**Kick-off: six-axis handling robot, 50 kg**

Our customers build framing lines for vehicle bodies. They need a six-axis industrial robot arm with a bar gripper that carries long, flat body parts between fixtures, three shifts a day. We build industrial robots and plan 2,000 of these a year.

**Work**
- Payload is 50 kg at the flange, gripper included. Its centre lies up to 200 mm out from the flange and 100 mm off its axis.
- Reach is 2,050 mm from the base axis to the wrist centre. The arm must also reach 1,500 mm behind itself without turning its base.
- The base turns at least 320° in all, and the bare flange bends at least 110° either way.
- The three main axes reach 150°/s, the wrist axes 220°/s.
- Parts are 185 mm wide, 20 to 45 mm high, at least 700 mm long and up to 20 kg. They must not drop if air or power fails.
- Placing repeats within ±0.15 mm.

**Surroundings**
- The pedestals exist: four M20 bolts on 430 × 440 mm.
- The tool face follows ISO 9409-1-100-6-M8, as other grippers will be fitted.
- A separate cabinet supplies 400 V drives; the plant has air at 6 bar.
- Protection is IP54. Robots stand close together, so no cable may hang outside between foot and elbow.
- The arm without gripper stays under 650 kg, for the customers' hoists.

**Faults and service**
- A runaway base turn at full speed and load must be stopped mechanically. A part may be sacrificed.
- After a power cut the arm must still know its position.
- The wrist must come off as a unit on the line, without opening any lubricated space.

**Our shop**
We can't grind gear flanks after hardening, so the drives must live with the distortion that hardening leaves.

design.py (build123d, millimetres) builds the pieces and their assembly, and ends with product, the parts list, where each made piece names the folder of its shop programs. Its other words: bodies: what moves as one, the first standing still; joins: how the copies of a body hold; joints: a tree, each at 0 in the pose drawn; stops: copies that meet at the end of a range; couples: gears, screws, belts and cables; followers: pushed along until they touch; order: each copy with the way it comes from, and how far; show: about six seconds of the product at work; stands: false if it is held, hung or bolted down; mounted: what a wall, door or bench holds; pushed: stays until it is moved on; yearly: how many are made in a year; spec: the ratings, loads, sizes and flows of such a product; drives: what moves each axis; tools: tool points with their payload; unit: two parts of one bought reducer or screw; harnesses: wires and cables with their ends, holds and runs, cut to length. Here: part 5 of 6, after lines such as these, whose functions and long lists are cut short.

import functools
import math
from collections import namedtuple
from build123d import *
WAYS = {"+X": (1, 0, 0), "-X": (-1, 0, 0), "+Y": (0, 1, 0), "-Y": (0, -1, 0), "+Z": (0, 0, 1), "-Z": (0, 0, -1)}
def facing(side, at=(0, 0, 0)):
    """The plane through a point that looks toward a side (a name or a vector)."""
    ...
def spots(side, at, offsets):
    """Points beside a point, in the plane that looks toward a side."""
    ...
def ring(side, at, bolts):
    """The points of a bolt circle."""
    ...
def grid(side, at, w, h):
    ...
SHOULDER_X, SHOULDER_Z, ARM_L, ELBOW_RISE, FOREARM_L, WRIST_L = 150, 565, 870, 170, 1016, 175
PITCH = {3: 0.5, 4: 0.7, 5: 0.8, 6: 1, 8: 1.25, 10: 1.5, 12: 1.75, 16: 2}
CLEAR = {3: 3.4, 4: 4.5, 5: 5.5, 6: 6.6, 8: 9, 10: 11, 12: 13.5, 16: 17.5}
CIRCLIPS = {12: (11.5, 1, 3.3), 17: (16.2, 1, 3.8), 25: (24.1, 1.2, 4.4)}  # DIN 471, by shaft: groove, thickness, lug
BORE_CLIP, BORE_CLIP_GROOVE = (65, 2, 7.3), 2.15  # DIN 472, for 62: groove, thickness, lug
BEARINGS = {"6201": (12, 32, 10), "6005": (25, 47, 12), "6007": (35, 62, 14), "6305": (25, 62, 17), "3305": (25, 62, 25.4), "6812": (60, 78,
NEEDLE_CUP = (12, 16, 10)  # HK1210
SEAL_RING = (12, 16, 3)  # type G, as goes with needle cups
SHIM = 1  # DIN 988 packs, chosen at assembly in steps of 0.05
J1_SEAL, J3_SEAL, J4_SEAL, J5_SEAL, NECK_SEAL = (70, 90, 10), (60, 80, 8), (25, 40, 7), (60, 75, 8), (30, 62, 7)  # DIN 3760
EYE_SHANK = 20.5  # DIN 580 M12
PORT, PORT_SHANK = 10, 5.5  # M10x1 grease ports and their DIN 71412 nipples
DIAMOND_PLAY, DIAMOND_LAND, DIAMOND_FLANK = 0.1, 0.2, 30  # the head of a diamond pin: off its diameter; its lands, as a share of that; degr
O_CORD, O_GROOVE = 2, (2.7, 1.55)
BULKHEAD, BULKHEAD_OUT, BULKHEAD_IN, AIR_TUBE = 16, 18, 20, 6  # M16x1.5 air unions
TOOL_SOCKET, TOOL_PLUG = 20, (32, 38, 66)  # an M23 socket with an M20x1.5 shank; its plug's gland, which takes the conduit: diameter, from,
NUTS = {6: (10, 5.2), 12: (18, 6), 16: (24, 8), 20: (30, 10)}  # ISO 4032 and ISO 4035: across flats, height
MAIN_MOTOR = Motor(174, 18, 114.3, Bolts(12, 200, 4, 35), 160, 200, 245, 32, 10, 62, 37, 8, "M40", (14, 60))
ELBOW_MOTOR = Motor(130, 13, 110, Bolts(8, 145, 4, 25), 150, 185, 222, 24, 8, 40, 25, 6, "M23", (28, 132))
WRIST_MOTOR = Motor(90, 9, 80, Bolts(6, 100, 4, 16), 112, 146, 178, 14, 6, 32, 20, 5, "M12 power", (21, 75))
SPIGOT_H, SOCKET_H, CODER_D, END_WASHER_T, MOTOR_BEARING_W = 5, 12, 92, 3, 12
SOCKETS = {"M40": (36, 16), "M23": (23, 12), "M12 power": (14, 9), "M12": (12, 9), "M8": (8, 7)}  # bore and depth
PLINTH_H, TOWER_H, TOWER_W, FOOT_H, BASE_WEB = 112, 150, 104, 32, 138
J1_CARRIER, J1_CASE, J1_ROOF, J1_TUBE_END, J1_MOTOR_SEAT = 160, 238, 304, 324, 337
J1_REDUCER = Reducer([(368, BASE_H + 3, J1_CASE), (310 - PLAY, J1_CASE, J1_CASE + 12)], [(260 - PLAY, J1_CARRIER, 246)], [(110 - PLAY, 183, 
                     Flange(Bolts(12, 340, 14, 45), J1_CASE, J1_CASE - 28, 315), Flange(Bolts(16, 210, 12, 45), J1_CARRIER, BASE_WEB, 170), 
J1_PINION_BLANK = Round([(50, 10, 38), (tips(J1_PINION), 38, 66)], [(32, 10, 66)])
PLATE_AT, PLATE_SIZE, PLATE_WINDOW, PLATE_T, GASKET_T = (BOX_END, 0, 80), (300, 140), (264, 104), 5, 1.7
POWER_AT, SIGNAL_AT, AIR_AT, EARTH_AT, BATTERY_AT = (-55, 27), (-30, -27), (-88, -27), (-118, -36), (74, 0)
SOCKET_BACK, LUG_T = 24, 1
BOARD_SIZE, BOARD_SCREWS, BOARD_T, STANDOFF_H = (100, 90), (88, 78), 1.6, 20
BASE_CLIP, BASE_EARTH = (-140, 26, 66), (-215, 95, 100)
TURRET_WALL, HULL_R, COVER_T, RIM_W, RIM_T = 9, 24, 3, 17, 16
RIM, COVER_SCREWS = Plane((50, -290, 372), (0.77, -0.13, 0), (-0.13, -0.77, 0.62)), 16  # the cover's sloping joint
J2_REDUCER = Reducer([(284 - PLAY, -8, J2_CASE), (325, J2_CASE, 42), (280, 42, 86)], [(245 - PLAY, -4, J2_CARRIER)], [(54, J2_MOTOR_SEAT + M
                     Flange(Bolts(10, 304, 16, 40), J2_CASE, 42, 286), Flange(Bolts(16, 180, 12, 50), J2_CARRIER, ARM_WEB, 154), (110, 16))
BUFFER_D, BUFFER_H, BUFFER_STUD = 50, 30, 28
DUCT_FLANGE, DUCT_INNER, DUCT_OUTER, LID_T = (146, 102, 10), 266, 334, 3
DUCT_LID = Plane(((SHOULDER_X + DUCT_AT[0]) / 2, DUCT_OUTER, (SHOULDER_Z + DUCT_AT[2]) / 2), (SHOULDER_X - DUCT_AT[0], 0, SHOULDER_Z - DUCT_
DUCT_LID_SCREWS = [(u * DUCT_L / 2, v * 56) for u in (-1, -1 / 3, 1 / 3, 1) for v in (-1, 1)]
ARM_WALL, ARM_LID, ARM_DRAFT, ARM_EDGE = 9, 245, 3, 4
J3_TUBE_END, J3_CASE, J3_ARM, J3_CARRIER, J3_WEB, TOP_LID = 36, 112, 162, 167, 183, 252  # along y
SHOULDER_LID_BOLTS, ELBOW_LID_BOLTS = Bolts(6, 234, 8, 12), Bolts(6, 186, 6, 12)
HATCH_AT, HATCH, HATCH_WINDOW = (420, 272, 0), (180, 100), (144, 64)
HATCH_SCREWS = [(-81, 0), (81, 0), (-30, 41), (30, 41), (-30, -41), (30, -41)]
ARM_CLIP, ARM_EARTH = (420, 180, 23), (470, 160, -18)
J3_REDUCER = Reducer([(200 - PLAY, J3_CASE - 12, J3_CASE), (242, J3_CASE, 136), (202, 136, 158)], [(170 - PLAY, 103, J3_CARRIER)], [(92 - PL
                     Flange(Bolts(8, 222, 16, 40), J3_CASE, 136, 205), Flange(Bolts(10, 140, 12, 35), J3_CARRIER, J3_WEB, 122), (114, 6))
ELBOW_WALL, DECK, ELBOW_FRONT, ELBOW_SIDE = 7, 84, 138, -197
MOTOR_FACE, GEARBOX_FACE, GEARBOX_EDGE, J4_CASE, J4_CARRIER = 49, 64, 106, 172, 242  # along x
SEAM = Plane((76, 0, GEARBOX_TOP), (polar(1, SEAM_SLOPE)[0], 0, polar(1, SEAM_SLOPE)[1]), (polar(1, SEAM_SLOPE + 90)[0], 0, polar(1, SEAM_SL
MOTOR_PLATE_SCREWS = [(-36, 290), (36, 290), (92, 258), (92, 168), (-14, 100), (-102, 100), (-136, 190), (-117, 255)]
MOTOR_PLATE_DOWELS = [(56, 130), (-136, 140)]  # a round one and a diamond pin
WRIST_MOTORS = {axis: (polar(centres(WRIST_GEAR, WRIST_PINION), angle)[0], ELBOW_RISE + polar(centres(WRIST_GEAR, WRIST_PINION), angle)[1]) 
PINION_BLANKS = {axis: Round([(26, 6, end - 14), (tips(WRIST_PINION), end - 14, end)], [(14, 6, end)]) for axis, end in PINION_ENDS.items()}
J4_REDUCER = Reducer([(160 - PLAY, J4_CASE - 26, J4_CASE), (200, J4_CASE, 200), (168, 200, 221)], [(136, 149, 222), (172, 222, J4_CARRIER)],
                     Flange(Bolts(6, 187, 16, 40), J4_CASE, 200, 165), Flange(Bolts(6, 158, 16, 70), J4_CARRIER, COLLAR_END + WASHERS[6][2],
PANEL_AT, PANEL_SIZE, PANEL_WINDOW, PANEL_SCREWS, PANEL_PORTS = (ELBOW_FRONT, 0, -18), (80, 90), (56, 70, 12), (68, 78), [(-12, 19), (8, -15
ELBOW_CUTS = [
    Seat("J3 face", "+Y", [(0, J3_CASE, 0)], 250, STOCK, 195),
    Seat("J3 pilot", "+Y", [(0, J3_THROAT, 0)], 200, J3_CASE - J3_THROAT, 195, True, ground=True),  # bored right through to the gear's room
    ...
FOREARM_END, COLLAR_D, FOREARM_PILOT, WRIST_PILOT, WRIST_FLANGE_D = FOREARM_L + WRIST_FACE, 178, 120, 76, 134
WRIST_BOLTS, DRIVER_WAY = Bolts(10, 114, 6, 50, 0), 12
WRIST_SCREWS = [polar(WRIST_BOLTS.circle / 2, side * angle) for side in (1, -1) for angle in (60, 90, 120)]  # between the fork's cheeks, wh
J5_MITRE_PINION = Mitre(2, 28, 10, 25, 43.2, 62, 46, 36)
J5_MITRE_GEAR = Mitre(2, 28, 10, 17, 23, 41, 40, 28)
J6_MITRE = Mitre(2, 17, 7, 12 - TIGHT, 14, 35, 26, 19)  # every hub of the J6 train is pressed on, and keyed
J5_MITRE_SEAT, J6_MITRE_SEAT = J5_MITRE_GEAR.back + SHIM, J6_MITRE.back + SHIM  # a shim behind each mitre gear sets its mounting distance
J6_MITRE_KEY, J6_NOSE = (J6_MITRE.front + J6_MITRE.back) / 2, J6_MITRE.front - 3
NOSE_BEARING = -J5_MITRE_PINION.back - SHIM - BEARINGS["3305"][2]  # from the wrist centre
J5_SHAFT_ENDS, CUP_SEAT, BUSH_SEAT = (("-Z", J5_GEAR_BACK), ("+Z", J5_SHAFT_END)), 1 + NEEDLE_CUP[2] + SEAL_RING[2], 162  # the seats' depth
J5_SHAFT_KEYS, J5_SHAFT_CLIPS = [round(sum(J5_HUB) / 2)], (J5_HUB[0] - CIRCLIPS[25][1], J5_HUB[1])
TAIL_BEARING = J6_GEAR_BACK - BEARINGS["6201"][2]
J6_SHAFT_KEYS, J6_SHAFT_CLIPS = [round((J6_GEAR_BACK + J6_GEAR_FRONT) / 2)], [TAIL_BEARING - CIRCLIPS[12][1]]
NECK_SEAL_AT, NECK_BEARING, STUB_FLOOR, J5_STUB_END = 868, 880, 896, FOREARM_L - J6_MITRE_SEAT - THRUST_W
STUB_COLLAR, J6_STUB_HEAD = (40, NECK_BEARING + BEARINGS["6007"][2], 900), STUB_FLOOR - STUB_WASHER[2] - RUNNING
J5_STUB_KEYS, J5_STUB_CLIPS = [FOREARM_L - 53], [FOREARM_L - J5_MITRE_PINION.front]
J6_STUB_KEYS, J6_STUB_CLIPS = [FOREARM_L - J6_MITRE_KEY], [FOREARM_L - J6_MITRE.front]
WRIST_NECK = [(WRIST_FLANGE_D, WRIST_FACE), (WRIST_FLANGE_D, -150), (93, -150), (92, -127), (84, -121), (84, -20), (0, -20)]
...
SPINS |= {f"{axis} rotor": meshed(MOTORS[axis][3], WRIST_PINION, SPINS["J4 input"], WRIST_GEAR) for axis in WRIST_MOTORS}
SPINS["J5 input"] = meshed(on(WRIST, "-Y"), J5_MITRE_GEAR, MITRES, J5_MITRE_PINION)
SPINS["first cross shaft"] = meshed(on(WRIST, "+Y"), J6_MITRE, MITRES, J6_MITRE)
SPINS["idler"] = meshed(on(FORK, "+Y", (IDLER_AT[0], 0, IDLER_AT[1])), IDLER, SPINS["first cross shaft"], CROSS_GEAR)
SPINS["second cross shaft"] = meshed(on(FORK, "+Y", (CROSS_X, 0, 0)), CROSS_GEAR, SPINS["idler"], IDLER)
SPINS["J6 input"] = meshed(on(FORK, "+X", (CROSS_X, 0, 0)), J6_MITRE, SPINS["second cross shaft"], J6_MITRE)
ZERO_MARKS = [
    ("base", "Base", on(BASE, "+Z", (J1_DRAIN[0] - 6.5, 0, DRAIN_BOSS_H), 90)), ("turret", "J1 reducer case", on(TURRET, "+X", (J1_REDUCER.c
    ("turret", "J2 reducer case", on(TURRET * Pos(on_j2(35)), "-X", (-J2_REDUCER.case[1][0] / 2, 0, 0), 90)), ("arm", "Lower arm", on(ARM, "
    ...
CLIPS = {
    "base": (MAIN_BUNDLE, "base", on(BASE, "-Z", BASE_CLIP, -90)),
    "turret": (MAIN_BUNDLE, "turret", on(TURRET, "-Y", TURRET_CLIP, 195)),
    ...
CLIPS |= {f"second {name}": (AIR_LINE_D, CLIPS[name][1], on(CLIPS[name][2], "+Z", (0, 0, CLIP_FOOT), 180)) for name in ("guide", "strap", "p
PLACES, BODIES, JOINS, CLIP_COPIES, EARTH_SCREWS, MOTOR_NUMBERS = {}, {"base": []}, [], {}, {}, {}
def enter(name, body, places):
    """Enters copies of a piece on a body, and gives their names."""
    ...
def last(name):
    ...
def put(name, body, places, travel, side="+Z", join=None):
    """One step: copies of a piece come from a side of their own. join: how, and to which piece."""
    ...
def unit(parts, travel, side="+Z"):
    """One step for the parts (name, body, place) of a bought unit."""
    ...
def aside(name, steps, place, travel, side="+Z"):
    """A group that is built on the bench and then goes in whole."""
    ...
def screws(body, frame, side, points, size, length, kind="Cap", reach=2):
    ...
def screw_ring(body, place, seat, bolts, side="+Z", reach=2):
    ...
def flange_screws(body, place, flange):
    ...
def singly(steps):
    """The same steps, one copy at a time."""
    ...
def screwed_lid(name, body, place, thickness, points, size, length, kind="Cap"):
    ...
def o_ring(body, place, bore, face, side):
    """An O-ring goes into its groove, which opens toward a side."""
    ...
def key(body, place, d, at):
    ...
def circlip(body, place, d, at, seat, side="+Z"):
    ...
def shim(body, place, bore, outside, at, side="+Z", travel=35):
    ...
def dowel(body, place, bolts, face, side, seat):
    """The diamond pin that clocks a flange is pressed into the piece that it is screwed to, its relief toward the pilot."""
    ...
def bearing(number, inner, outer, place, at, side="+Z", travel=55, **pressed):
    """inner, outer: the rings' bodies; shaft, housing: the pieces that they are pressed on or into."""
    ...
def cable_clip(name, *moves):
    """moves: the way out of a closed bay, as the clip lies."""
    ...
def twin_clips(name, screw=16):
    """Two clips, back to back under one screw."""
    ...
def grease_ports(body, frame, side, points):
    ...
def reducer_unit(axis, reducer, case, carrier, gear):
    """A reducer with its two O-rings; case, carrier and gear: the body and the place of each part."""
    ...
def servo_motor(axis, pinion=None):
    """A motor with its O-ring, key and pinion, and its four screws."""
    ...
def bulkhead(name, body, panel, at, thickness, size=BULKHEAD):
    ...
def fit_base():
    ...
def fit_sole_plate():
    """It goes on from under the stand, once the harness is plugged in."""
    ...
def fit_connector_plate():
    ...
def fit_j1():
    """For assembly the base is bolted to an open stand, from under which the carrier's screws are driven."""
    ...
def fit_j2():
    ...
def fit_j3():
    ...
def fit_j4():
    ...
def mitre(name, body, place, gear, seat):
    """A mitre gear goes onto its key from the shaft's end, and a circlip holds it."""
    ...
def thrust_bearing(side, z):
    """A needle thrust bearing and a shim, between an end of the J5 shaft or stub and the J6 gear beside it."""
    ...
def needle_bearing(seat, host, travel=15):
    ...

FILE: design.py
def nested_shafts():
    """The J5 shaft with its gear, and the J6 shaft with its gear inside it. The rear needles run in the elbow's grease, the front ones behind their seal."""
    axis = on(FORE, "+X")
    rear, front = (on(axis, side, (0, 0, z)) for side, z in J5_SHAFT_ENDS)
    outer = put("J5 shaft", "J5 shaft", axis, 10)
    for mouth in (rear, front):
        outer += put("Steady bush", "J5 shaft", mouth * Pos(0, 0, 1 - BUSH_SEAT), BUSH_SEAT + 5, join=("press", "J5 shaft"))
    outer += put("Seal ring", "J5 shaft", rear * Pos(0, 0, -CUP_SEAT), CUP_SEAT + 5, join=("press", "J5 shaft")) + needle_bearing(rear * Pos(0, 0, SEAL_RING[2] - CUP_SEAT), "J5 shaft")
    outer += needle_bearing(front * Pos(0, 0, -CUP_SEAT), "J5 shaft") + put("Seal ring", "J5 shaft", front * Pos(0, 0, NEEDLE_CUP[2] - CUP_SEAT), 10, join=("press", "J5 shaft"))
    outer += put("Circlip 25", "J5 shaft", axis * Pos(0, 0, J5_SHAFT_CLIPS[1]), 25, "-Z", ("snap", "J5 shaft")) + key("J5 shaft", axis, 25, *J5_SHAFT_KEYS)
    outer += put("J5 gear", "J5 shaft", axis, 25, "-Z") + circlip("J5 shaft", axis, 25, J5_SHAFT_CLIPS[0], "J5 shaft", "-Z")
    inner = put("J6 shaft", "J6 shaft", axis, 10) + key("J6 shaft", axis, 12, *J6_SHAFT_KEYS) + put("J6 gear", "J6 shaft", axis, 40, "-Z", ("press", "J6 shaft"))
    inner += bearing("6201", "J6 shaft", "elbow", axis, TAIL_BEARING, "-Z") + circlip("J6 shaft", axis, 12, *J6_SHAFT_CLIPS, "J6 shaft", "-Z")
    inner += [{**step, "from": way(axis), "travel": 810} for step in thrust_bearing(*J5_SHAFT_ENDS[0])[::-1]]
    return outer + aside("J6 shaft", inner, axis, 810, "-Z")


def fit_wrist_drive():
    """Both long shafts go in from the elbow, splines first; the motor plate then holds them there."""
    plate = on(ELBOW, "+X")
    steps = aside("shafts", nested_shafts(), on(FORE, "+X"), 830, "-Z")
    line = Vector(MOTOR_PLATE_DOWELS[1]) - Vector(MOTOR_PLATE_DOWELS[0])
    for name, at in zip(("Dowel 6x16", "Diamond pin 6x16"), MOTOR_PLATE_DOWELS):
        steps += put(name, "elbow", on(plate, "-Z", (*at, GEARBOX_FACE + 10), -math.degrees(math.atan2(line.Y, line.X))), 15, join=("press", "Elbow housing"))
    return steps + put("Motor plate", "elbow", plate, 30, "-Z") + screws("elbow", plate, "-Z", [(*at, MOTOR_FACE + 7) for at in MOTOR_PLATE_SCREWS], 6, 20)


def nested_stubs():
    """The J5 stub with its nose bearing and mitre pinion, and the J6 stub inside it, which takes its seal in the open and presses it home."""
    axis, nose = on(FORE, "+X"), on(WRIST, "+X")
    inner = put("J6 stub", "J6 shaft", axis, 10) + put("Stub washer", "J6 shaft", axis * Pos(0, 0, J6_STUB_HEAD), 115)
    steps = put("J5 stub", "J5 shaft", axis, 10) + needle_bearing(on(axis, "-Z", (0, 0, STUB_FLOOR + CUP_SEAT)), "J5 stub", 75)
    steps += needle_bearing(axis * Pos(0, 0, J5_STUB_END - 1 - NEEDLE_CUP[2]), "J5 stub")
    steps += bearing("3305", "J5 shaft", "forearm", nose, NOSE_BEARING) + shim("J5 shaft", nose, 25, 35, -J5_MITRE_PINION.back - SHIM) + shim("forearm", nose, 50, 62, -J5_MITRE_PINION.back - SHIM)
    steps += key("J5 shaft", axis, 25, *J5_STUB_KEYS) + mitre("J5 mitre pinion", "J5 shaft", MITRES, J5_MITRE_PINION, "J5 stub")
    inner += put("Seal ring", "J5 shaft", axis * Pos(0, 0, STUB_FLOOR), 115, join=("press", "J5 stub"))
    steps += aside("J6 stub", inner, axis, 170, "-Z") + thrust_bearing("+Z", J5_STUB_END)
    return steps + key("J6 shaft", axis, 12, *J6_STUB_KEYS) + mitre("J6 mitre gear", "J6 shaft", MITRES, J6_MITRE, "J6 stub")


def wrist_neck():
    """The wrist body with both stubs, shimmed, and sealed toward the forearm."""
    axis, nose = on(FORE, "+X"), on(WRIST, "+X")
    steps = put("Wrist body", "forearm", WRIST, 10) + aside("stubs", nested_stubs(), nose, 175, "-Z")
    steps += shim("forearm", nose, 50, 62, NOSE_BEARING - SHIM, "-Z", 95) + put("Bore circlip", "forearm", nose * Pos(0, 0, NOSE_GROOVE[1]), 95, "-Z", ("snap", "Wrist body"))
    steps += bearing("6007", "J5 shaft", "forearm", axis, NECK_BEARING, "-Z", 65, shaft="J5 stub") + put("Neck seal", "forearm", axis * Pos(0, 0, NECK_SEAL_AT), 45, "-Z", ("press", "Wrist body"))
    return steps + put(f"Taper plug M{PORT}", "forearm", on(WRIST, "+X", J5_OUTLET), 15) + o_ring("forearm", on(WRIST, "+Y"), TRUNNION_RING, TRUNNION_FACE + O_GROOVE[1], "+Z")


def fit_motors():
    """The J1 motor and the wrist's three go on once the harness is laid, as they close the way to its clips."""
    return servo_motor("J1", J1_PINION_BLANK) + [step for name, blank in PINION_BLANKS.items() for step in servo_motor(name, blank)]


def cartridge(name, housing, body, place, bolts):
    """A cross shaft in its two bearings with its mitre gear, screwed in; then its spur gear."""
    axis = SPINS[body]
    steps = put(name, housing, place, 10)
    if name == "Trunnion":
        steps += put(f"O-ring {TRUNNION_RING}", housing, place * Pos(0, 0, TRUNNION_RING_AT), 15)
    steps += bearing("6201", body, housing, axis, CROSS_BORE[0][1], "-Z") + put("Cross shaft", body, axis, 70) + bearing("6201", body, housing, axis, CROSS_BORE[2][1])
    steps += shim(body, axis, 12, 18, J6_MITRE.back, "-Z") + key(body, axis, 12, J6_MITRE_KEY) + mitre("J6 mitre gear", body, axis, J6_MITRE, "Cross shaft") + key(body, axis, 12, CROSS_SHAFT_KEYS[1])
    steps = aside(name.lower(), steps, place, 100) + screw_ring(housing, place, CROSS_TOP, bolts)
    steps += put("Cross gear", body, axis, 40, join=("press", "Cross shaft"))
    return steps + circlip(body, axis, 12, CROSS_SHAFT_CLIPS[1], "Cross shaft")


def fit_wrist():
    """The wrist is built, greased and run on the bench. It plugs onto the two splines, and comes off again at its six screws."""
    j5_case, j5_carrier, j5_input = on(FORK, "+Y"), on(WRIST, "+Y"), on(SPINS["J5 input"], "-Z")
    j6_case, j6_input, idler = on(FORK, "+X"), SPINS["J6 input"] * Pos(0, 0, -CROSS_X), SPINS["idler"]
    fork = put("Wrist fork", "fork", FORK, 10) + put("J5 seal", "fork", j5_case * Pos(0, 0, J5_SEAL_FLOOR), 50, join=("press", "Wrist fork"))
    fork += bearing("6812", "forearm", "fork", j5_carrier, FORK_BEARING, housing="Wrist fork") + put("Idler axle", "fork", idler, 50, join=("press", "Wrist fork"))
    fork += dowel("fork", j5_case, J5_REDUCER.outer.bolts, J5_CASE, "-Z", "Wrist fork") + dowel("fork", j6_case, J6_REDUCER.outer.bolts, J6_CASE, "+Z", "Wrist fork")
    steps = wrist_neck() + aside("fork", fork, FORK, 170, "+X") + dowel("forearm", j5_carrier, J5_REDUCER.inner.bolts, J5_CARRIER, "-Z", "Wrist body")
    j5 = reducer_unit("J5", J5_REDUCER, ("fork", j5_case), ("forearm", j5_carrier), ("J5 input", j5_input)) + shim("J5 input", j5_input, 17, 24, -J5_MITRE_SEAT)
    j5 += key("J5 input", j5_input, J5_MITRE_GEAR.bore, J5_INPUT_KEY) + mitre("J5 mitre gear", "J5 input", SPINS["J5 input"], J5_MITRE_GEAR, "J5 reducer input")
    steps += aside("J5 reducer", j5, j5_case, 60, "-Z") + flange_screws("fork", j5_case, J5_REDUCER.outer) + flange_screws("forearm", j5_carrier, J5_REDUCER.inner)
    steps += o_ring("fork", j5_case, J5_CAP_RING, J5_END, "-Z") + put("J5 cap", "fork", j5_case, 10, "-Z") + screw_ring("fork", j5_case, J5_CAP.outside[1][1], J5_CAP_BOLTS, "-Z")
    steps += put("Grease nipple", "fork", on(j5_case, "-Z", J5_INLET), 15) + put("Grease nipple", "fork", on(FORK, "-Y", J6_INLET), 15)
    steps += cartridge("Trunnion", "forearm", "first cross shaft", j5_carrier, TRUNNION_BOLTS)
    steps += cartridge("Sleeve", "fork", "second cross shaft", on(FORK, "+Y", (CROSS_X, 0, 0)), SLEEVE_BOLTS)
    steps += aside("idler", put("Idler", "idler", idler, 10) + bearing("6201", "fork", "idler", idler, IDLER_BEARING, housing="Idler"), idler, 30) + circlip("fork", idler, 12, CROSS_GEARS[1], "Idler axle")
    j6 = reducer_unit("J6", J6_REDUCER, ("fork", j6_case), ("flange", FLANGE), ("J6 input", j6_input)) + shim("J6 input", SPINS["J6 input"], 12, 18, J6_MITRE.back, "-Z")
    j6 += key("J6 input", SPINS["J6 input"], 12, J6_MITRE_KEY) + mitre("J6 mitre gear", "J6 input", SPINS["J6 input"], J6_MITRE, "J6 reducer input")
    j6 += put(f"Taper plug M{PORT}", "flange", FLANGE * Pos(0, 0, J6_CARRIER), 15) + dowel("flange", FLANGE, J6_REDUCER.inner.bolts, J6_CARRIER, "+Z", "J6 reducer carrier")
    steps += aside("J6 reducer", j6, j6_case, 40) + flange_screws("fork", j6_case, J6_REDUCER.outer) + put("Tool flange", "flange", FLANGE, 15) + flange_screws("flange", FLANGE, J6_REDUCER.inner)
    outside = FORK_PORTS[0][1]
    steps += put("Fork gasket", "fork", on(FORK, "-Y", (0, FORK_LID + FORK_GASKET_T, 0)), 10, "-Z") + put("Fork lid", "fork", on(FORK, "-Y", (0, outside, 0)), 10, "-Z")
    steps += screws("fork", FORK, "+Y", [(x, outside, z) for x, z in FORK_LID_SCREWS], 5, 16) + grease_ports("fork", FORK, "+Y", FORK_PORTS)
    steps = o_ring("forearm", on(WRIST, "+X"), WRIST_PILOT, WRIST_BORE[0][2], "+Z") + aside("wrist", steps, WRIST, 60, "+X")
    return steps + singly(screws("forearm", WRIST, "+X", spots("+X", (WRIST_NECK[1][1], 0, 0), WRIST_SCREWS), WRIST_BOLTS.size, WRIST_BOLTS.length))


def slot_nuts(side, points):
    """They slide in from the nearer end of the beam, the innermost first."""
    steps = []
    for x in sorted({at[0] for at in points}, key=abs):
        row = [on(TOOL, side, at) * Pos(0, 0, -SLOT_LIP) for at in points if at[0] == x]
        steps += put("Slot nut", "flange", row, BEAM_L / 2 + 15 - abs(x), "-X" if x < 0 else "+X")
    return steps


def flow_controls(name):
    return singly(put("Flow control", "flange", THROTTLES[name], 12))

def fit_jaw(body, jaw):
    """A padded bar between two claws, which are screwed to the ends of the jaw."""
    bar = on(jaw, "-Y", JAW_BAR_AT)
    steps = []
    for side, x in (("+X", JAW[0] / 2), ("-X", -JAW[0] / 2 - CLAW_T)):
        steps += put("Claw", body, on(jaw, "+X", (x, 0, 0)), 10, side.replace("X", "Z"))
        steps += screws(body, jaw, side, [(WAYS[side][0] * (JAW[0] / 2 + CLAW_T), *at) for at in JAW_SCREWS], 6, 20)
    steps += aside(f"{body} bar", put("Jaw bar", body, bar, 10) + put("Jaw pad", body, bar * Pos(0, 0, JAW_BAR[2]), 10, join=("glue", "Jaw bar")), bar, 40, "-Z")
    return steps + [step for side in ("+X", "-X") for step in screws(body, jaw, side, [(WAYS[side][0] * (JAW[0] / 2 + CLAW_T), *at) for at in BAR_SCREWS], 6, 20)]


def fit_station(number, place):
    jaws = [(f"jaw {number}{side}", place * Rot(0, 0, turned)) for side, turned in (("a", 0), ("b", 180))]
    station = unit([("Gripper body", "flange", place), *[("Gripper jaw", *jaw) for jaw in jaws]], 10) + [step for jaw in jaws for step in fit_jaw(*jaw)] + flow_controls(f"Station {number}")
    station += screwed_lid("Station plate", "flange", place, STATION_PLATE[2], grid("+Z", (0, 0, 0), *GRIPPER_SCREWS), 8, 20)
    station += put("Station spacer", "flange", [place * Pos(side * STATION_SCREWS[0] / 2, 0, STATION_PLATE[2]) for side in (-1, 1)], 10)
    return aside(f"station {number}", station, place, 20, "-Z") + screws("flange", place, "-Z", grid("+Z", (0, 0, 0), *STATION_SCREWS), 8, 30)


def fit_presser():
    cylinder = unit([("Presser cylinder", "flange", PRESSER_UNIT), ("Presser rods", "presser", PRESSER_UNIT)], 10) + flow_controls("Presser")
    cylinder += put("Presser pad", "presser", on(PRESSER_UNIT, "-Z", (0, 0, PRESSER_SOLE)), 10, join=("glue", "Presser rods"))
    steps = put("Presser bracket", "flange", HANGER, 10, "-Z") + screws("flange", HANGER, "-Z", [(*at, -HANGER_T) for at in SLOT_SCREWS], 8, 16)
    return steps + aside("presser", cylinder, PRESSER_UNIT, 20, "-Y") + screws("flange", PRESSER_UNIT, "-Y", [(x, -PRESSER[1] / 2, z) for x, z in PRESSER_SCREWS], 5, 30)


def fit_gripper():
    under = [(x, y, BEAM_UNDER) for x in (PRESSER_X, SENSOR_X) for _, y in SLOT_SCREWS] + [at for x in STATIONS for at in grid("+Z", (x, 0, BEAM_UNDER), *STATION_SCREWS)]
    beam = put("Gripper beam", "flange", TOOL * Pos(0, 0, BEAM_TOP - BEAM_W / 2), 10)
    beam += slot_nuts("+Z", grid("+Z", (0, 0, BEAM_TOP), *ADAPTER_SCREWS) + grid("+Z", VALVE_PLATE_AT, *VALVE_PLATE_SCREWS)) + slot_nuts("-Z", under)
    for side in ("-X", "+X"):
        beam += put("Beam cap", "flange", on(TOOL, side, (0, 0, BEAM_TOP - BEAM_W / 2)) * Pos(0, 0, BEAM_L / 2), 12, join=("press", "Gripper beam"))
    beam += [step for station in enumerate(GRIPPERS, 1) for step in fit_station(*station)] + cable_clip("far") + cable_clip("middle") + twin_clips("near", 12) + fit_presser()
    beam += put("Sensor bracket", "flange", SENSOR_BRACKET, 10, "-Z") + screws("flange", SENSOR_BRACKET, "-Z", [(*at, -SENSOR_T) for at in SLOT_SCREWS], 8, 16)
    beam += put("Part sensor", "flange", SENSOR, 20) + put("Nut M12", "flange", on(SENSOR, "-Z", (0, 0, -SENSOR_T)), 15)
    beam += screwed_lid("Valve plate", "flange", TOOL * Pos(VALVE_PLATE_AT), VALVE_PLATE[2], grid("+Z", (0, 0, 0), *VALVE_PLATE_SCREWS), 8, 20)
    beam += screwed_lid("Valve unit", "flange", VALVE_UNIT, VALVE[2], VALVE_SCREWS, 5, 60) + cable_clip("valve")
    steps = put("Diamond pin 8x14", "flange", FLANGE * Pos(TOOL_BOLTS.circle / 2, 0, WRIST_L - 8), 12, join=("press", "Tool flange"))
    steps += put("Tool adapter", "flange", TOOL, 15, "-Z") + screw_ring("flange", TOOL, -ADAPTER_WEB, TOOL_BOLTS, "-Z")
    return steps + aside("gripper", beam, TOOL, 100, "-Z") + screws("flange", TOOL, "+Z", grid("+Z", (0, 0, 0), *ADAPTER_SCREWS), 8, 25)


def fit_dress_pack():
    steps = [{"put": enter("Hose strap", "forearm", [STRAP]), "in_place": "wound"}] + put("Hose holder", "forearm", STRAP, 20)
    JOINS.append([last("Hose strap"), last("Forearm"), "tie"])
    steps += put("Hose stay", "fork", STAY, 10, "-Z") + screws("fork", STAY, "-Z", [(*at, -STAY_T) for at in STAY_SCREWS], 5, 10)
    steps += cable_clip("stay") + put("Nut M6", "fork", on(STAY, "-Y", STAY_CLIP) * Pos(0, 0, STAY_T), 15)
    return steps + twin_clips("strap", 30) + twin_clips("post") + twin_clips("guide") + put("Tool plug", "elbow", PANEL * Pos(*PANEL_PORTS[1], LID_T + BULKHEAD_OUT), 20)


def fit_covers():
    panel = put("Tool panel", "elbow", PANEL, 10) + bulkhead("Air union", "elbow", PANEL, PANEL_PORTS[0], LID_T) + bulkhead("Tool socket", "elbow", PANEL, PANEL_PORTS[1], LID_T, TOOL_SOCKET)
    steps = aside("tool panel", panel, PANEL, 30) + screws("elbow", PANEL, "+Z", grid("+Z", (0, 0, LID_T), *PANEL_SCREWS), 5, 10)
    steps += screwed_lid("Duct lid", "turret", TURRET * DUCT_LID.location, LID_T, DUCT_LID_SCREWS, 5, 12, "Button")
    steps += screwed_lid("Arm hatch", "arm", on(ARM, "+Y", HATCH_AT), LID_T, HATCH_SCREWS, 6, 12, "Button")
    steps += screwed_lid("Elbow lid", "arm", on(ARM, "+Y", (ARM_L, TOP_LID, 0)), LID_T, ring("+Z", (0, 0, 0), ELBOW_LID_BOLTS), 6, 12, "Button")
    steps += screwed_lid("Elbow side plate", "elbow", on(ELBOW, "-Y", (0, ELBOW_SIDE, 0)), LID_T, side_screws(), 5, 12, "Button")
    steps += put("Turret cover", "turret", TURRET * RIM.location, 220) + screws("turret", TURRET * RIM.location, "+Z", [(*at, COVER_T) for at in cover_screws()], 5, 12, "Button")
    steps += put("Elbow hood", "elbow", ELBOW * SEAM.location, 160) + screws("elbow", ELBOW * SEAM.location, "+Z", [(*at, COVER_T) for at in hood_screws()], 5, 12, "Button")
    for body, frame, cuts in (("turret", TURRET, DUCT_CUTS), ("elbow", ELBOW, ELBOW_CUTS)):
        steps += [step for holes in cuts if holes.name == "equipment threads" for step in screws(body, frame, holes.side, holes.at, 5, 6, "Button")]
    return steps


def fit_marks():
    return [step for body, piece, place in ZERO_MARKS for step in put("Zero mark", body, place, 2, join=("glue", piece))]


ORDER = fit_base() + fit_j1() + fit_j2() + fit_j3() + fit_j4() + fit_wrist_drive() + fit_wrist() + fit_motors() + fit_connector_plate() + fit_sole_plate() + fit_covers() + fit_marks() + fit_gripper() + fit_dress_pack()


def motor_copy(axis, part):
    return f"{MOTORS[axis][0]} motor {part}-{MOTOR_NUMBERS[axis]}"


def copies(name, piece):
    return [place * piece for place in PLACES[name]]


# ================================================================ wiring

# The controller stands in a cabinet of its own, with the six servo amplifiers, the brake outputs and the stop circuit:
# its stop button drops two contactors, which cut the amplifiers and the brake supply, so that all six spring brakes close.
# Rail               Source                          Reaches                                 By
# 400 V, 3 phases    amplifier 1, limit 27 A         J1 motor, 11 A, 27 A at peak            power socket 5-7, 40 A contacts, 4 mm2, M40
# 400 V, 3 phases    amplifier 2, limit 45 A         J2 motor, 18 A, 45 A at peak            power socket 1-3, 70 A contacts, 6 mm2, M40
# 400 V, 3 phases    amplifier 3, limit 18 A         J3 motor, 7 A, 18 A at peak             power socket 12-14, 40 A contacts, 1.5 mm2, M23
# 400 V, 3 phases    amplifiers 4 to 6, limit 7 A    J4 to J6 motors, 3 A, 7 A at peak       power socket 8-10, 15-17 and 19-21, 10 A and 16 A contacts, 0.75 mm2, M12 power
# 90 V, 3 A          brake output                    six brakes, 0.4 A each                  power socket 27-38, 10 A contacts, 0.5 mm2, two of each motor's six contacts
# 5 V, 1 A           amplifiers' coder inputs        six pulse coders, 0.1 A each            signal socket 1-18, junction board, 3 x 2 x 0.14 and screen
# 6 V                four AA cells                   the pulse coders' counters              junction board, the same cables
# 24 V, 1 A          controller's tool outputs       two valves, part sensor, air switch     signal socket 19-24, six single wires of 0.25 mm2, tool socket, 6 x 0.25
# Earth              the cabinet's earth bar         connector plate, base and lower arm     power socket 39, 40 and 25; turret and elbow through their motors
# Air, 6 bar         the plant                       two grippers and the presser            air unions, 6 mm tube
# The motors' windings and currents are worked out from their torques and speeds
# Each amplifier trips at its motor's running current (I2t), and the cabinet fuses the other rails.
# Without power the grippers close; without air their check valves and springs hold the work, and the air switch stops the robot.

MOTOR_WIRES = {"J1": (4, 11), "J2": (6, 18), "J3": (1.5, 7), **dict.fromkeys(WRIST_MOTORS, (0.75, 3))}  # mm2, amps; single wires, which bear the twist of J1 and J3
MOTOR_CORES = {"U": "black", "V": "brown", "W": "grey", "PE": "green-yellow", "BRAKE+": "white", "BRAKE-": "blue"}
# The power socket's six module places and its frame: what lies on each contact, from 1 to 40.
POWER_CONTACTS = [
    "J2_U", "J2_V", "J2_W", "J2_PE",  # two modules of 2 x 70 A, for 6 to 16 mm2
    "J1_U", "J1_V", "J1_W", "J4_U", "J4_V", "J4_W", "J4_PE",  # 3 x 40 A, for 1.5 to 6 mm2, and 4 x 10 A, for 0.14 to 2.5 mm2
    "J3_U", "J3_V", "J3_W", "J5_U", "J5_V", "J5_W", "J5_PE",  # the same
    "J6_U", "J6_V", "J6_W", "J6_PE", "J1_PE", "J3_PE", "arm earth", "free",  # 8 x 16 A, for 0.14 to 4 mm2
    *[f"{axis}_BRAKE{pole}" for axis in MOTORS for pole in "+-"],  # 12 x 10 A, for 0.14 to 2.5 mm2
    "earth", "base earth",  # the frame's two terminals, for 6 mm2
]
MOTOR_PINS = {"M40": ("U", "V", "W", "PE", "BRAKE+", "BRAKE-"), "M23": ("U", "V", "PE", "BRAKE+", "BRAKE-", "W"), "M12 power": ("U", "V", "W", "BRAKE+", "BRAKE-", "PE")}  # earth on each plug's leading contact
CODER_CORES = {"{}_A": "green", "{}_B": "yellow", "+5V": "red", "GND": "blue", "BACKUP": "pink"}
TOOL_CORES = {"VALVE1": "white", "+24V": "brown", "VALVE2": "green", "PART": "yellow", "AIR": "grey", "0V": "pink"}
LINK_CORES = [(net, colour) for line in "AB" for net, colour in (("+5V", "red"), *[(f"{axis}_{line}", CODER_CORES["{}_" + line]) for axis in MOTORS], ("GND", "blue"), ("SCREEN", "black"))]


def end(copy, by, place, at=(0, 0, 0), side="+Z", **more):
    return {"on": copy, "by": by, "at": point(place, at), "out": way(place, side), **more}


def clipped(name):
    d, _, place = CLIPS[name]
    return {"by": CLIP_COPIES[name], "at": point(place, clip_middle(d)), "along": way(place, "+Y")}


def led(frame, *points):
    return [point(frame, at) for at in points]


def hose(start, finish):
    return {"kind": f"black PU hose {AIR_TUBE} mm", "d": AIR_TUBE, "from": start, "to": finish}


def power_contact(name):
    return f"power.{POWER_CONTACTS.index(name) + 1}"


def tool_cable(start, finish):
    cores = [[net, str(k), str(k), colour, 0.2] for k, (net, colour) in enumerate(TOOL_CORES.items(), 1)]
    return {"kind": "6x0.25 robot cable", "d": 5.6, "from": start, "to": finish, "cores": cores}


def arm_harness():
    ends = {name: end("Connector plate-1", f"heavy-duty {pins}", PLATE, (*at, PLATE_T - SOCKET_BACK), "-Z", drawn=f"{name.title()} socket-1", amps=amps)
            for name, at, pins, amps in (("power", POWER_AT, len(POWER_CONTACTS), 40), ("signal", SIGNAL_AT, 24, 10))}
    ends |= {"link": {"board": "Junction board-1", "ref": "J7"},
             "earth": end("Nut M6-1", "ring M6", PLATE, (*EARTH_AT, -NUTS[6][1]), "+Y", row=way(PLATE, "-Z")),
             "base earth": end(EARTH_SCREWS["base"], "ring M6", BASE, BASE_EARTH, "-Y", row=way(BASE, "-Z")),
             "arm earth": end(EARTH_SCREWS["arm"], "ring M6", ARM, ARM_EARTH, "+X", row=way(ARM, "+Y")),
             "air in": end("Air union-1", "fitting", PLATE, (*AIR_AT, PLATE_T - BULKHEAD_IN), "-Z"),
             "air out": end("Air union-2", "fitting", PANEL, (*PANEL_PORTS[0], LID_T - BULKHEAD_IN), "-Z"),
             "tool": end("Tool panel-1", "M23 9", PANEL, (*PANEL_PORTS[1], LID_T - BULKHEAD_IN), "-Z", drawn="Tool socket-1")}
    cables = [hose("air in", "air out")]
    wires = [["PE", power_contact(name), f"{name}.1", f"{size} mm2 PTFE flex 600 V green-yellow"] for name, size in (("earth", 6), ("base earth", 6), ("arm earth", 2.5))]
    wires += [[net, f"signal.{len(LINK_CORES) + k}", f"tool.{k}", f"0.25 mm2 PTFE flex 600 V {colour}", 0.2] for k, (net, colour) in enumerate(TOOL_CORES.items(), 1)]
    for axis, (_, motor, _, place, coder) in MOTORS.items():
        section, amps = MOTOR_WIRES[axis]
        ends[f"{axis} motor"] = end(motor_copy(axis, "stator"), f"{motor.plug} 6", place, power_mouth(motor), "+X", keyed="numbered, and by its length")
        ends[f"{axis} coder"] = end(motor_copy(axis, "coder"), "M12 8", place * Rot(0, 0, coder), coder_mouth(motor), "+X", keyed="numbered, and by its length")
        ends[f"{axis} board"] = {"board": "Junction board-1", "ref": axis, "keyed": "numbered"}
        for core, colour in MOTOR_CORES.items():
            size, load = (0.5, 0.4) if "BRAKE" in core else (section, 0 if core == "PE" else amps)
            contact = MOTOR_PINS[motor.plug].index(core) + 1
            wires.append([core if core == "PE" else f"{axis}_{core}", power_contact(f"{axis}_{core}"), f"{axis} motor.{contact}", f"{size} mm2 PTFE flex 600 V {colour}", load])
        counts = [[net.format(axis), str(k + 1), str(k + 1), colour, 0.1] for k, (net, colour) in enumerate([*CODER_CORES.items(), ("GND", "grey")])]
        counts.append(["SCREEN", "7", "8", "screen", 0])  # the drain wire, on the coder's case pin
        cables.append({"kind": "3x2x0.14 screened torsion robot cable", "from": f"{axis} board", "to": f"{axis} coder", "cores": counts})
    ends["J4 motor"]["exit"] = way(ELBOW, "-Y")
    runs = [
        ["earth", 110, "power"],
        ["base earth", 175, "power"],
        ["arm", 100, "arm earth"],
        {"via": ["signal", 130, "link"], "cover": "twisted"},
        {"via": ["power", 260, *led(BASE, (-270, 95, 88), (-215, 60, 66)), "base"], "cover": "ties"},
        {"via": ["signal", 250, *led(BASE, (-285, 20, 75), (-245, 15, 118), (-200, 15, 75)), "base"], "cover": "sleeve"},
        ["air in", 255, *led(BASE, (-270, 110, 60), (-215, 70, 45)), "base"],
        *[[f"{axis} board", 115, "coders"] for axis in MOTORS],
        {"via": ["coders", 125, "base"], "cover": "braid"},
        ["base", 634, *led(TURRET, (0, 0, BASE_WEB), (0, 0, J1_ROOF)), "turret"],
        ["turret", 495, *led(TURRET, (-48, -25, 590), (-20, -58, 595), (15, -60, 520), (60, -72, 440), (135, -92, 420), (185, -140, 400)), "J1 motor"],
        ["turret", 230, *led(TURRET, (-65, -25, 600), (-115, -35, 600), (-146, -45, 572)), "J1 coder"],
        ["turret", 180, *led(TURRET, (-60, -25, 595), (-85, -65, 600)), "J2 motor"],
        ["turret", 365, *led(TURRET, (-50, -30, 605), (-25, -80, 622), (15, -160, 615), (10, -230, 595)), "J2 coder"],
        {"via": ["turret", 755, *led(TURRET, (-65, -14, 588), (-105, -14, 588), (-132, -20, 540), (-125, -40, 425), (-105, -5, 374), (-95, 100, 372), (-100, 245, 368)), "duct"], "cover": "braid"},
        ["duct", 700, *led(TURRET, (110, 298, 533)), *led(ARM, (0, ARM_LID, 0), (90, 175, 0), (260, 180, 0)), "arm"],
        ["arm", 802, *led(ARM, (700, 205, 0), (ARM_L - 50, 232, 0), (ARM_L, J3_CARRIER, 0)), "elbow"],
        ["elbow", 220, *led(ELBOW, (22, -168, -5), (70, -155, -20), (80, -115, -28)), "J3 motor"],
        ["elbow", 270, *led(ELBOW, (22, -168, -5), (52, -168, -40), (20, -168, -72)), "J3 coder"],
        ["elbow", 175, *led(ELBOW, (-8, -168, 25), (-22, -140, 50)), "J4 motor"],
        ["elbow", 285, *led(ELBOW, (0, -168, 28), (3, -130, 64), (5, -60, 68), (-20, -24, 90)), "J5 motor"],
        {"via": ["elbow", 220, *led(ELBOW, (12, -174, 32), (22, -135, 62)), "wrist"], "cover": "braid"},
        ["wrist", 190, *led(ELBOW, (-5, 15, 92)), "J6 motor"],
        *[["wrist", 205, *led(ELBOW, (-25, 8, 88), at), f"{axis} coder"] for axis, at in (("J4", (-85, 38, 102)), ("J5", (-85, 0, 112)), ("J6", (-80, 40, 108)))],
        *[["elbow", length, *led(ELBOW, (28, -168, 8), (62, -130, 12), (62, -65, 0)), name] for name, length in (("air out", 265), ("tool", 285))],
    ]
    covers = {**{f"{axis} motor": "sleeve" for axis in MOTORS}, "tool": "sleeve", **dict.fromkeys(("turret", "arm", "elbow"), "braid")}  # an open braid over J1, J2 and J3 lets the wires shift as they twist
    runs = [{"via": run, "cover": covers[run[-1]]} if isinstance(run, list) and run[-1] in covers else run for run in runs]
    holds = {name: clipped(name) for name in ("base", "turret", "duct", "arm", "elbow")}  # closed with each axis at the middle of its travel, which halves the twist
    holds |= {"coders": {"at": point(BOARD, (-10, 10, 105)), "along": way(BOARD, (-0.5, 0.2, 1))}, "wrist": {"at": point(ELBOW, (20, -40, 64)), "along": way(ELBOW, (-0.1, 1, 0.2))}}
    wires += [[net, f"signal.{k}", f"link.{k}", f"AWG22 {colour}", 0.3] for k, (net, colour) in enumerate(LINK_CORES, 1)]
    return {"name": "Arm", "after": last(f"Cap screw M{WRIST_BOLTS.size}x{WRIST_BOLTS.length}"), "ends": ends, "holds": holds, "runs": runs, "wires": wires, "cables": cables}


def battery_lead():
    return {"name": "Battery", "after": "Junction board-1",
            "ends": {"cells": end("Battery case-1", "lead", PLATE, (*BATTERY_AT, 0), "-Z"), "board": {"board": "Junction board-1", "ref": "J8"}},
            "runs": [{"via": ["cells", 130, *led(BOARD, (-35, -18, -10), (-57, -24, 5), (-52, -24, 28)), "board"], "cover": "twisted"}],
            "wires": [["CELLS", "cells.1", "board.1", "AWG24 red", 0.01], ["GND", "cells.2", "board.2", "AWG24 black", 0.01]]}


def dress_pack():
    """The gripper's signals and its air loop round the forearm for J4 in a conduit each. On the J5 axis, where they twist, the hose enters the large
    conduit, which hangs in a sling for J6; the Y-piece there is not drawn"""
    ends = {"panel": end("Tool socket-1", "M23 9", PANEL, (*PANEL_PORTS[1], LID_T + BULKHEAD_OUT + TOOL_PLUG[1]), drawn="Tool plug-1"),
            "air": end("Air union-2", "fitting", PANEL, (*PANEL_PORTS[0], LID_T + BULKHEAD_OUT)),
            "valves": end("Valve unit-1", "M12 8", VALVE_UNIT, valve_mouth("-Y", VALVE_SOCKET), "-Y"),
            "inlet": end("Valve unit-1", "fitting", VALVE_UNIT, valve_mouth("-Y", VALVE_INLET), "-Y")}
    under = led(FORE, (295, 60, -280), (330, 200, -395), (390, 370, -470), (480, 380, -395), (545, 270, -255), (590, 130, -110))
    loop = led(FORE, (575, 85, 140), (490, 75, 200), (400, 55, 185))
    bow = led(WRIST, (-220, -80, 90), (-130, -170, 45))
    sling = led(WRIST, (55, -480, 40), (142, -620, 98), (214, -680, 128), (288, -695, 163), (343, -640, 190), (368, -520, 195), (358, -340, 165))
    air_under = led(FORE, (215, -25, -200), (235, 25, -325), (275, 170, -445), (360, 330, -475), (450, 350, -380), (515, 250, -245), (555, 120, -110))
    air_loop = led(FORE, (548, 75, 120), (485, 50, 180), (410, 20, 170))
    air_bow = led(WRIST, (-250, -70, 60), (-140, -130, 45))
    runs = [{"via": ["panel", 1205, *under, "guide", 575, *loop, "strap", 276, "post", 510, *bow, "stay", 1380, *sling, "valve"], "cover": "conduit 19"},
            {"via": ["air", 1245, *air_under, "second guide", 500, *air_loop, "second strap", 270, "second post", 500, *air_bow, "stay"], "cover": "conduit 8"},
            ["valve", 66, "valves"], ["valve", 116, "inlet"]]
    holds = {name: clipped(name) for name in ("guide", "second guide", "strap", "second strap", "post", "second post", "stay", "valve")}
    return {"name": "Dress pack", "ends": ends, "holds": holds, "runs": runs, "cables": [tool_cable("panel", "valves"), hose("air", "inlet")]}


def cylinder_hoses(name, outlets, lengths, trunk, holds, bows=((), ())):
    """Two hoses from the valve unit, which run together from hold to hold. lengths: of each at the valve, then at the cylinder."""
    ends, runs = {}, [{"via": trunk, "cover": "ties"}] * (len(trunk) > 1)
    for k, (outlet, throttle) in enumerate(zip(outlets, THROTTLES[name])):
        ends[f"valve {k + 1}"] = end("Valve unit-1", "fitting", VALVE_UNIT, valve_mouth("+Y", outlet), "+Y")
        ends[f"port {k + 1}"] = end(f"Flow control-{PLACES['Flow control'].index(throttle) + 1}", "fitting", throttle, THROTTLE_MOUTH, "+X")
        runs += [[f"valve {k + 1}", lengths[k], trunk[0]], [trunk[-1], lengths[k + 2], *bows[k], f"port {k + 1}"]]
    return {"name": f"{name} hoses", "ends": ends, "holds": holds, "runs": runs, "cables": [hose(f"valve {k}", f"port {k}") for k in (1, 2)]}


def gripper_hoses():
    far, near = ([led(place, (-145, 60, 8), (-140, -10, -22), (-100, -25, -40)), led(place, (-140, 60, -10), (-145, -60, -85), (-110, -125, -80))] for place in GRIPPERS)
    middle = [led(TOOL, (70, 80, -112), (10, 20, z)) for z in (-132, -160)]
    return [cylinder_hoses("Station 1", VALVE_OUTLETS[0], (425, 430, 260, 390), ["middle", 182, "far"], {name: clipped(name) for name in ("middle", "far")}, far),
            cylinder_hoses("Presser", VALVE_OUTLETS[1], (175, 195, 265, 285), ["second near"], {"second near": clipped("second near")}, middle),
            cylinder_hoses("Station 2", VALVE_OUTLETS[2], (200, 220, 260, 390), ["near"], {"near": clipped("near")}, near)]


def sensor_lead():
    ends = {"valves": end("Valve unit-1", "M8 3", VALVE_UNIT, valve_mouth("-X", VALVE_SENSOR), "-X", exit=way(TOOL, "-Y")), "sensor": end("Part sensor-1", "M8 3", SENSOR, (0, 0, SENSOR_BACK))}
    tie = {"tie": "Sensor bracket-1", "at": point(SENSOR_BRACKET, (0, SENSOR_FOOT[1] - 16, 2.5)), "along": way(SENSOR_BRACKET, "+Y")}
    return {"name": "Sensor", "ends": ends, "holds": {"tie": tie}, "runs": [["valves", 295, *led(TOOL, (140, -60, 25), (95, -85, -10), (62, -62, -60)), "tie", 273, "sensor"]],
            "cables": [{"kind": "M8 sensor cable", "d": 4, "from": "valves", "to": "sensor", "amps": 0.05}]}


HARNESSES = [arm_harness(), battery_lead(), dress_pack(), *gripper_hoses(), sensor_lead()]


# ================================================================ the product

PAYLOAD = 50  # kg
YELLOW, GREY, BLACK = "#f7d900 paint", "#4b4d55 paint", "blackened steel"
IRON, DUCTILE, CAST_ALLOY = "cast iron", "ductile iron", "aluminium A356"  # the foundry treats elbow housing and forearm to T6
# The spur gears are hobbed and case-hardened to 60 HRC: 1000 MPa in contact at peak torque with all load factors, of 1300 allowed.
# Their bores are ground afterwards; no machine grinds flanks, so the backlash allows for the quench
SHEET, GEAR_STEEL, TOUGH_STEEL, ALLOY = "mild steel S235", "case-hardening steel 16MnCr5", "alloy steel 42CrMo4", "aluminium 6061-T6"
MADE = {
    "Base": (IRON, GREY),
    **dict.fromkeys(("Turret", "Lower arm", "Wrist body", "Wrist fork"), (DUCTILE, YELLOW)),
    **dict.fromkeys(("Cable duct", "Elbow housing", "Forearm"), (CAST_ALLOY, YELLOW)),
    **dict.fromkeys(("Elbow hood", "Turret cover"), ("ABS", "#f7d900 plastic")),
    **dict.fromkeys(("Duct lid", "Shoulder lid", "Elbow lid", "Arm hatch", "Elbow side plate", "Tool panel"), (SHEET, YELLOW)),
    "Hose stay": (SHEET, GREY),
    "Fork lid": (SHEET, YELLOW),
    "Connector plate": (SHEET, GREY),
    **dict.fromkeys(("Stop dog", "Stop plate"), ("structural steel S355", YELLOW)),
    **dict.fromkeys(("Plate gasket", "Fork gasket", "Jaw pad"), ("rubber NBR", "black rubber")),
    "Junction board": ("FR4", "green plastic"),
    **dict.fromkeys(("J1 gear", "J1 pinion", "J3 gear", "J3 pinion", "J4 gear", "J4 pinion", "J5 gear", "J5 pinion", "J6 gear", "J6 pinion", "Cross gear", "Idler"), (GEAR_STEEL, "steel")),
    **dict.fromkeys(("J1 tube", "J3 tube"), (DUCTILE, "steel")),
    **dict.fromkeys(("Trunnion", "Sleeve", "Idler axle"), ("steel C45", "steel")),
    **dict.fromkeys(("J5 shaft", "J6 shaft"), ("hardened shaft steel", "steel")),
    "Cross shaft": (TOUGH_STEEL, "steel"),
    "Tool flange": ("steel C45", BLACK),
    "Stop guide": (DUCTILE, GREY),
    "Stop pin": (TOUGH_STEEL, BLACK),
    "J5 cap": (ALLOY, GREY),
    **dict.fromkeys(("Motor plate", "Seal carrier", "Tool adapter", "Station plate", "Valve plate"), (ALLOY, "aluminium")),
    "Gripper beam": ("aluminium 6063-T6", "aluminium"),
    **dict.fromkeys(("Presser bracket", "Sensor bracket"), (SHEET, "zinc steel")),
    **dict.fromkeys(("J5 stub", "J6 stub"), (GEAR_STEEL, "steel")),
    "Crush tube": (SHEET, BLACK),
    "Sole plate": (SHEET, GREY),
    **dict.fromkeys(("Sole gasket", "Presser pad"), ("rubber NBR", "black rubber")),
    **dict.fromkeys(("Station spacer", "Claw"), (ALLOY, "aluminium")),
    "Jaw bar": (ALLOY, GREY),
}

# Reducers: ratio of input to joint, rated torque in N m (no more than the motor gives at 85 % efficiency), kilograms
GEARING = {"J1": (J1_REDUCER, 35, 1960, 56), "J2": (J2_REDUCER, 139, 3500, 45), "J3": (J3_REDUCER, 36, 1370, 18),
           "J4": (J4_REDUCER, 59, 370, 12), "J5": (J5_REDUCER, 59, 360, 7), "J6": (J6_REDUCER, 41, 235, 4)}
# Motors: kW, stall torque in N m, kilograms
MOTOR_RATINGS = {"Main": (MAIN_MOTOR, 5.5, 30, 26), "Elbow": (ELBOW_MOTOR, 2.7, 12, 14), "Wrist": (WRIST_MOTOR, 1, 4, 5.3)}


def thread(male, d, pitch, at, start, end):
    return {"male": male, "d": d, "pitch": pitch, "from": [*at[:2], start], "to": [*at[:2], end]}


def tapped(points, d, start, end):
    return [thread(False, d, PITCH[d], at, start, end) for at in points]


def side_threads(side, points, d, pitch, depth):
    return [{"male": False, "d": d, "pitch": pitch, "from": list(at), "to": list(facing(side, at).offset(-depth).origin)} for at in points]


def stud(d, pitch, length):
    return [thread(True, d, pitch, (0, 0), 0, -length)]


def bought(name, material, finish, grams, **more):
    return {"bought": name, "material": material, "finish": finish, "grams": grams, **more}


def catalogue_pieces():
    """Screws, O-rings, keys, circlips, dowels and bearings, whose names tell their sizes."""
    pieces = {}
    for name in PLACES:
        kind, _, size = name.rpartition(" ")
        if kind in ("Cap screw", "Button screw"):
            pieces[name] = {"bought": f"ISO4762 {size} 12.9" if kind == "Cap screw" else f"ISO7380 {size}", "finish": "zinc steel"}  # zinc flake, set with thread locker
        elif kind == "O-ring":
            pieces[name] = {"bought": f"ORING {size}x{O_CORD}"}
        elif kind == "Dowel":
            pieces[name] = {"bought": f"ISO2338 {size}"}
        elif kind == "Diamond pin":
            pieces[name] = {"bought": f"hardened diamond locating pin {size}, shank p6, head {DIAMOND_PLAY} under size", "material": "bearing steel 100Cr6", "finish": "steel"}
        elif kind == "Hard dowel":
            pieces[name] = {"bought": f"hardened dowel pin ISO 8734 A {size}", "material": "bearing steel 100Cr6", "finish": "steel"}
        elif kind == "Key":
            pieces[name] = {"bought": f"parallel key DIN6885 A {size}", "material": "steel C45", "finish": "steel"}
        elif kind == "Circlip":
            pieces[name] = {"bought": f"shaft circlip DIN 471 {size} x {CIRCLIPS[int(size)][1]}", "material": "spring steel", "finish": BLACK, "flexible": True}
        elif kind == "Shim":
            pieces[name] = {"bought": f"shim rings DIN 988 {size}, a pack of {SHIM} mm", "material": "steel", "finish": "steel"}
        elif kind == "Cable clip":
            pieces[name] = bought(f"cushioned cable clip {size} mm with long foot, M6", "steel", BLACK, int(size))
    for number, (bore, outside, width) in BEARINGS.items():
        sold_as = f"BEARING {number}" if number in ("6201", "6005") else f"sealed {'double-row ' * (number == '3305')}ball bearing {number}-2RS{' C3' * (number == '6812')}, {bore} x {outside} x {width}"
        pieces |= {f"Bearing {number} {part} ring": {"bought": sold_as, "material": "bearing steel 100Cr6", "finish": "steel"} for part in ("inner", "outer")}
    return pieces


def drive_pieces():
    pieces = {}
    for size, (motor, power, torque, mass) in MOTOR_RATINGS.items():
        name = f"AC servo motor 400 V {power} kW {torque} N m, flange {motor.side}, with shaft seal, 90 V spring brake and absolute encoder"
        pieces[f"{size} motor stator"] = bought(name, "steel", "black paint", 560 * mass)
        pieces[f"{size} motor rotor"] = bought(name, "steel", "steel", 270 * mass, threads=tapped([(0, 0)], motor.end_screw, motor.end, motor.end - 3 * motor.end_screw))
        pieces[f"{size} motor bearing"] = {"bought": name, "material": "bearing steel 100Cr6", "finish": "steel"}
        pieces[f"{size} motor brake"] = bought(name, "steel", "dark grey paint", 150 * mass)
        pieces[f"{size} motor coder"] = bought(name, "PBT-GF30", "#c8201a plastic", 20 * mass)
        pieces[f"{size} end washer"] = {"bought": f"shaft end washer {CLEAR[motor.end_screw]} x {motor.shaft + 8} x {END_WASHER_T}", "material": "steel", "finish": BLACK}
    for axis, (reducer, ratio, torque, mass) in GEARING.items():
        name, flange = f"{'hollow ' * bool(reducer.bore)}cycloidal reducer {ratio}:1, {torque} N m, with main bearings and seal", reducer.inner
        holes = [] if screwed_through(reducer) else tapped(ring("+Z", (0, 0, 0), flange.bolts), flange.bolts.size, flange.face, flange.face + onward(flange) * engaged(flange))
        holes += [thread(False, PORT, 1, (0, 0), *J6_OUTLET)] * (reducer is J6_REDUCER)
        pieces[f"{axis} reducer case"] = bought(name, "steel", "black paint", 420 * mass, threads=tapped(*CAP_THREADS) if reducer is J5_REDUCER else [])
        pieces[f"{axis} reducer carrier"] = bought(name, "steel", BLACK, 540 * mass, threads=holes)
        pieces[f"{axis} reducer input"] = {"bought": name, "material": "steel", "finish": "steel", "threads": tapped(*gear_threads(reducer)) if reducer.bore else []}
    for name, gear, grams in (("J5 mitre pinion", J5_MITRE_PINION, 295), ("J5 mitre gear", J5_MITRE_GEAR, 200), ("J6 mitre gear", J6_MITRE, 80)):
        pieces[name] = bought(f"mitre gear, module {gear.module}, {gear.teeth} teeth, bore {round(gear.bore)} {'P7' if gear is J6_MITRE else 'H7'}, case-hardened and lapped", GEAR_STEEL, "steel", grams)
    return pieces


AIR_GRIPPER = "wide parallel gripper air cylinder, two pistons of bore 32, stroke 30 mm each, jaws coupled by rack and pinion, closing spring 200 N"
AIR_PRESSER = "twin-rod air cylinder, bore 20, stroke 40"
HOSE_HOLDER = "conduit holder with hook-and-loop strap"
NEEDLE_BEARING = "needle roller bearing HK1210"
BATTERY_BOX = "battery holder with lid, 4 x AA, 6 V"
BOUGHT = {
    "Eye bolt": bought("eye bolt DIN580 M12, 340 kg", "steel", "zinc steel", 163, threads=stud(12, PITCH[12], EYE_SHANK)),
    "Power socket": bought("heavy-duty panel socket, size 24B, six crimp modules (two of 2 x 70 A, two of 3 x 40 A and 4 x 10 A, 8 x 16 A, 12 x 10 A), two earth terminals, 400 V", "aluminium", "light grey paint", 330),
    "Signal socket": bought("heavy-duty panel socket, size 6B, 24 crimp contacts, 250 V 10 A", "aluminium", "light grey paint", 140),
    "Air union": bought("push-in bulkhead union M16x1.5, 6 mm tube, 10 bar", "brass", "chrome", 32, threads=stud(BULKHEAD, 1.5, BULKHEAD_IN)),
    "Tool socket": bought("circular connector M23, 9 pins, panel, M20x1.5, 150 V, 7 A", "brass", "chrome", 55, threads=stud(TOOL_SOCKET, 1.5, BULKHEAD_IN) + [thread(True, 23, 1, (0, 0), 5, BULKHEAD_OUT)]),
    "Tool plug": bought("circular plug M23, 9 pins, with gland for conduit 19, 150 V, 7 A", "PA6", "black plastic", 60, threads=[thread(False, 23, 1, (0, 0), -SOCKETS["M23"][1], 0)]),
    "Nut M6": {"bought": "ISO4032 M6"},
    "Nut M12": {"bought": "ISO4035 M12x1"},
    **{f"Nut M{size}": {"bought": f"ISO4035 M{size}x1.5"} for size in (BULKHEAD, TOOL_SOCKET)},
    "Standoff": bought("hexagon standoff M3 x 20, female-female", "brass", "brass", 3.5, threads=tapped([(0, 0)], 3, 0, STANDOFF_H)),
    "Battery case": bought(BATTERY_BOX, "ABS", "black plastic", 45),
    "Battery lid": bought(BATTERY_BOX, "ABS", "black plastic", 18),
    "Cell": {"bought": "CELL AA"},
    "J1 seal": bought("rotary shaft seal {} x {} x {}, type A, FKM".format(*J1_SEAL), "rubber", "black rubber", 55),
    "J3 seal": bought("rotary shaft seal {} x {} x {}, type A, FKM".format(*J3_SEAL), "rubber", "black rubber", 40),
    "J4 seal": bought("rotary shaft seal {} x {} x {}, type A, FKM".format(*J4_SEAL), "rubber", "black rubber", 11),
    "J5 seal": bought("rotary shaft seal {} x {} x {}, type A, FKM".format(*J5_SEAL), "rubber", "black rubber", 28),
    "Neck seal": bought("rotary shaft seal {} x {} x {}, type A, FKM".format(*NECK_SEAL), "rubber", "black rubber", 32),
    "Seal ring": bought("shaft seal ring G {} x {} x {}, NBR".format(*SEAL_RING), "rubber", "black rubber", 0.6),
    "Thrust washer": bought("thrust washer AS1226", "spring steel", "steel", 3),
    "Thrust cage": bought("needle thrust bearing AXK1226", "bearing steel 100Cr6", "steel", 3),
    "Bore circlip": bought(f"bore circlip DIN 472 62 x {BORE_CLIP[1]}", "spring steel", BLACK, 11, flexible=True),
    "Washer M6": {"bought": "ISO7089 M6"},
    "Buffer": bought(f"polyurethane stop buffer {BUFFER_D} x {BUFFER_H} on a steel plate, stud M10", "steel", "black rubber", 115, threads=stud(10, PITCH[10], BUFFER_STUD)),
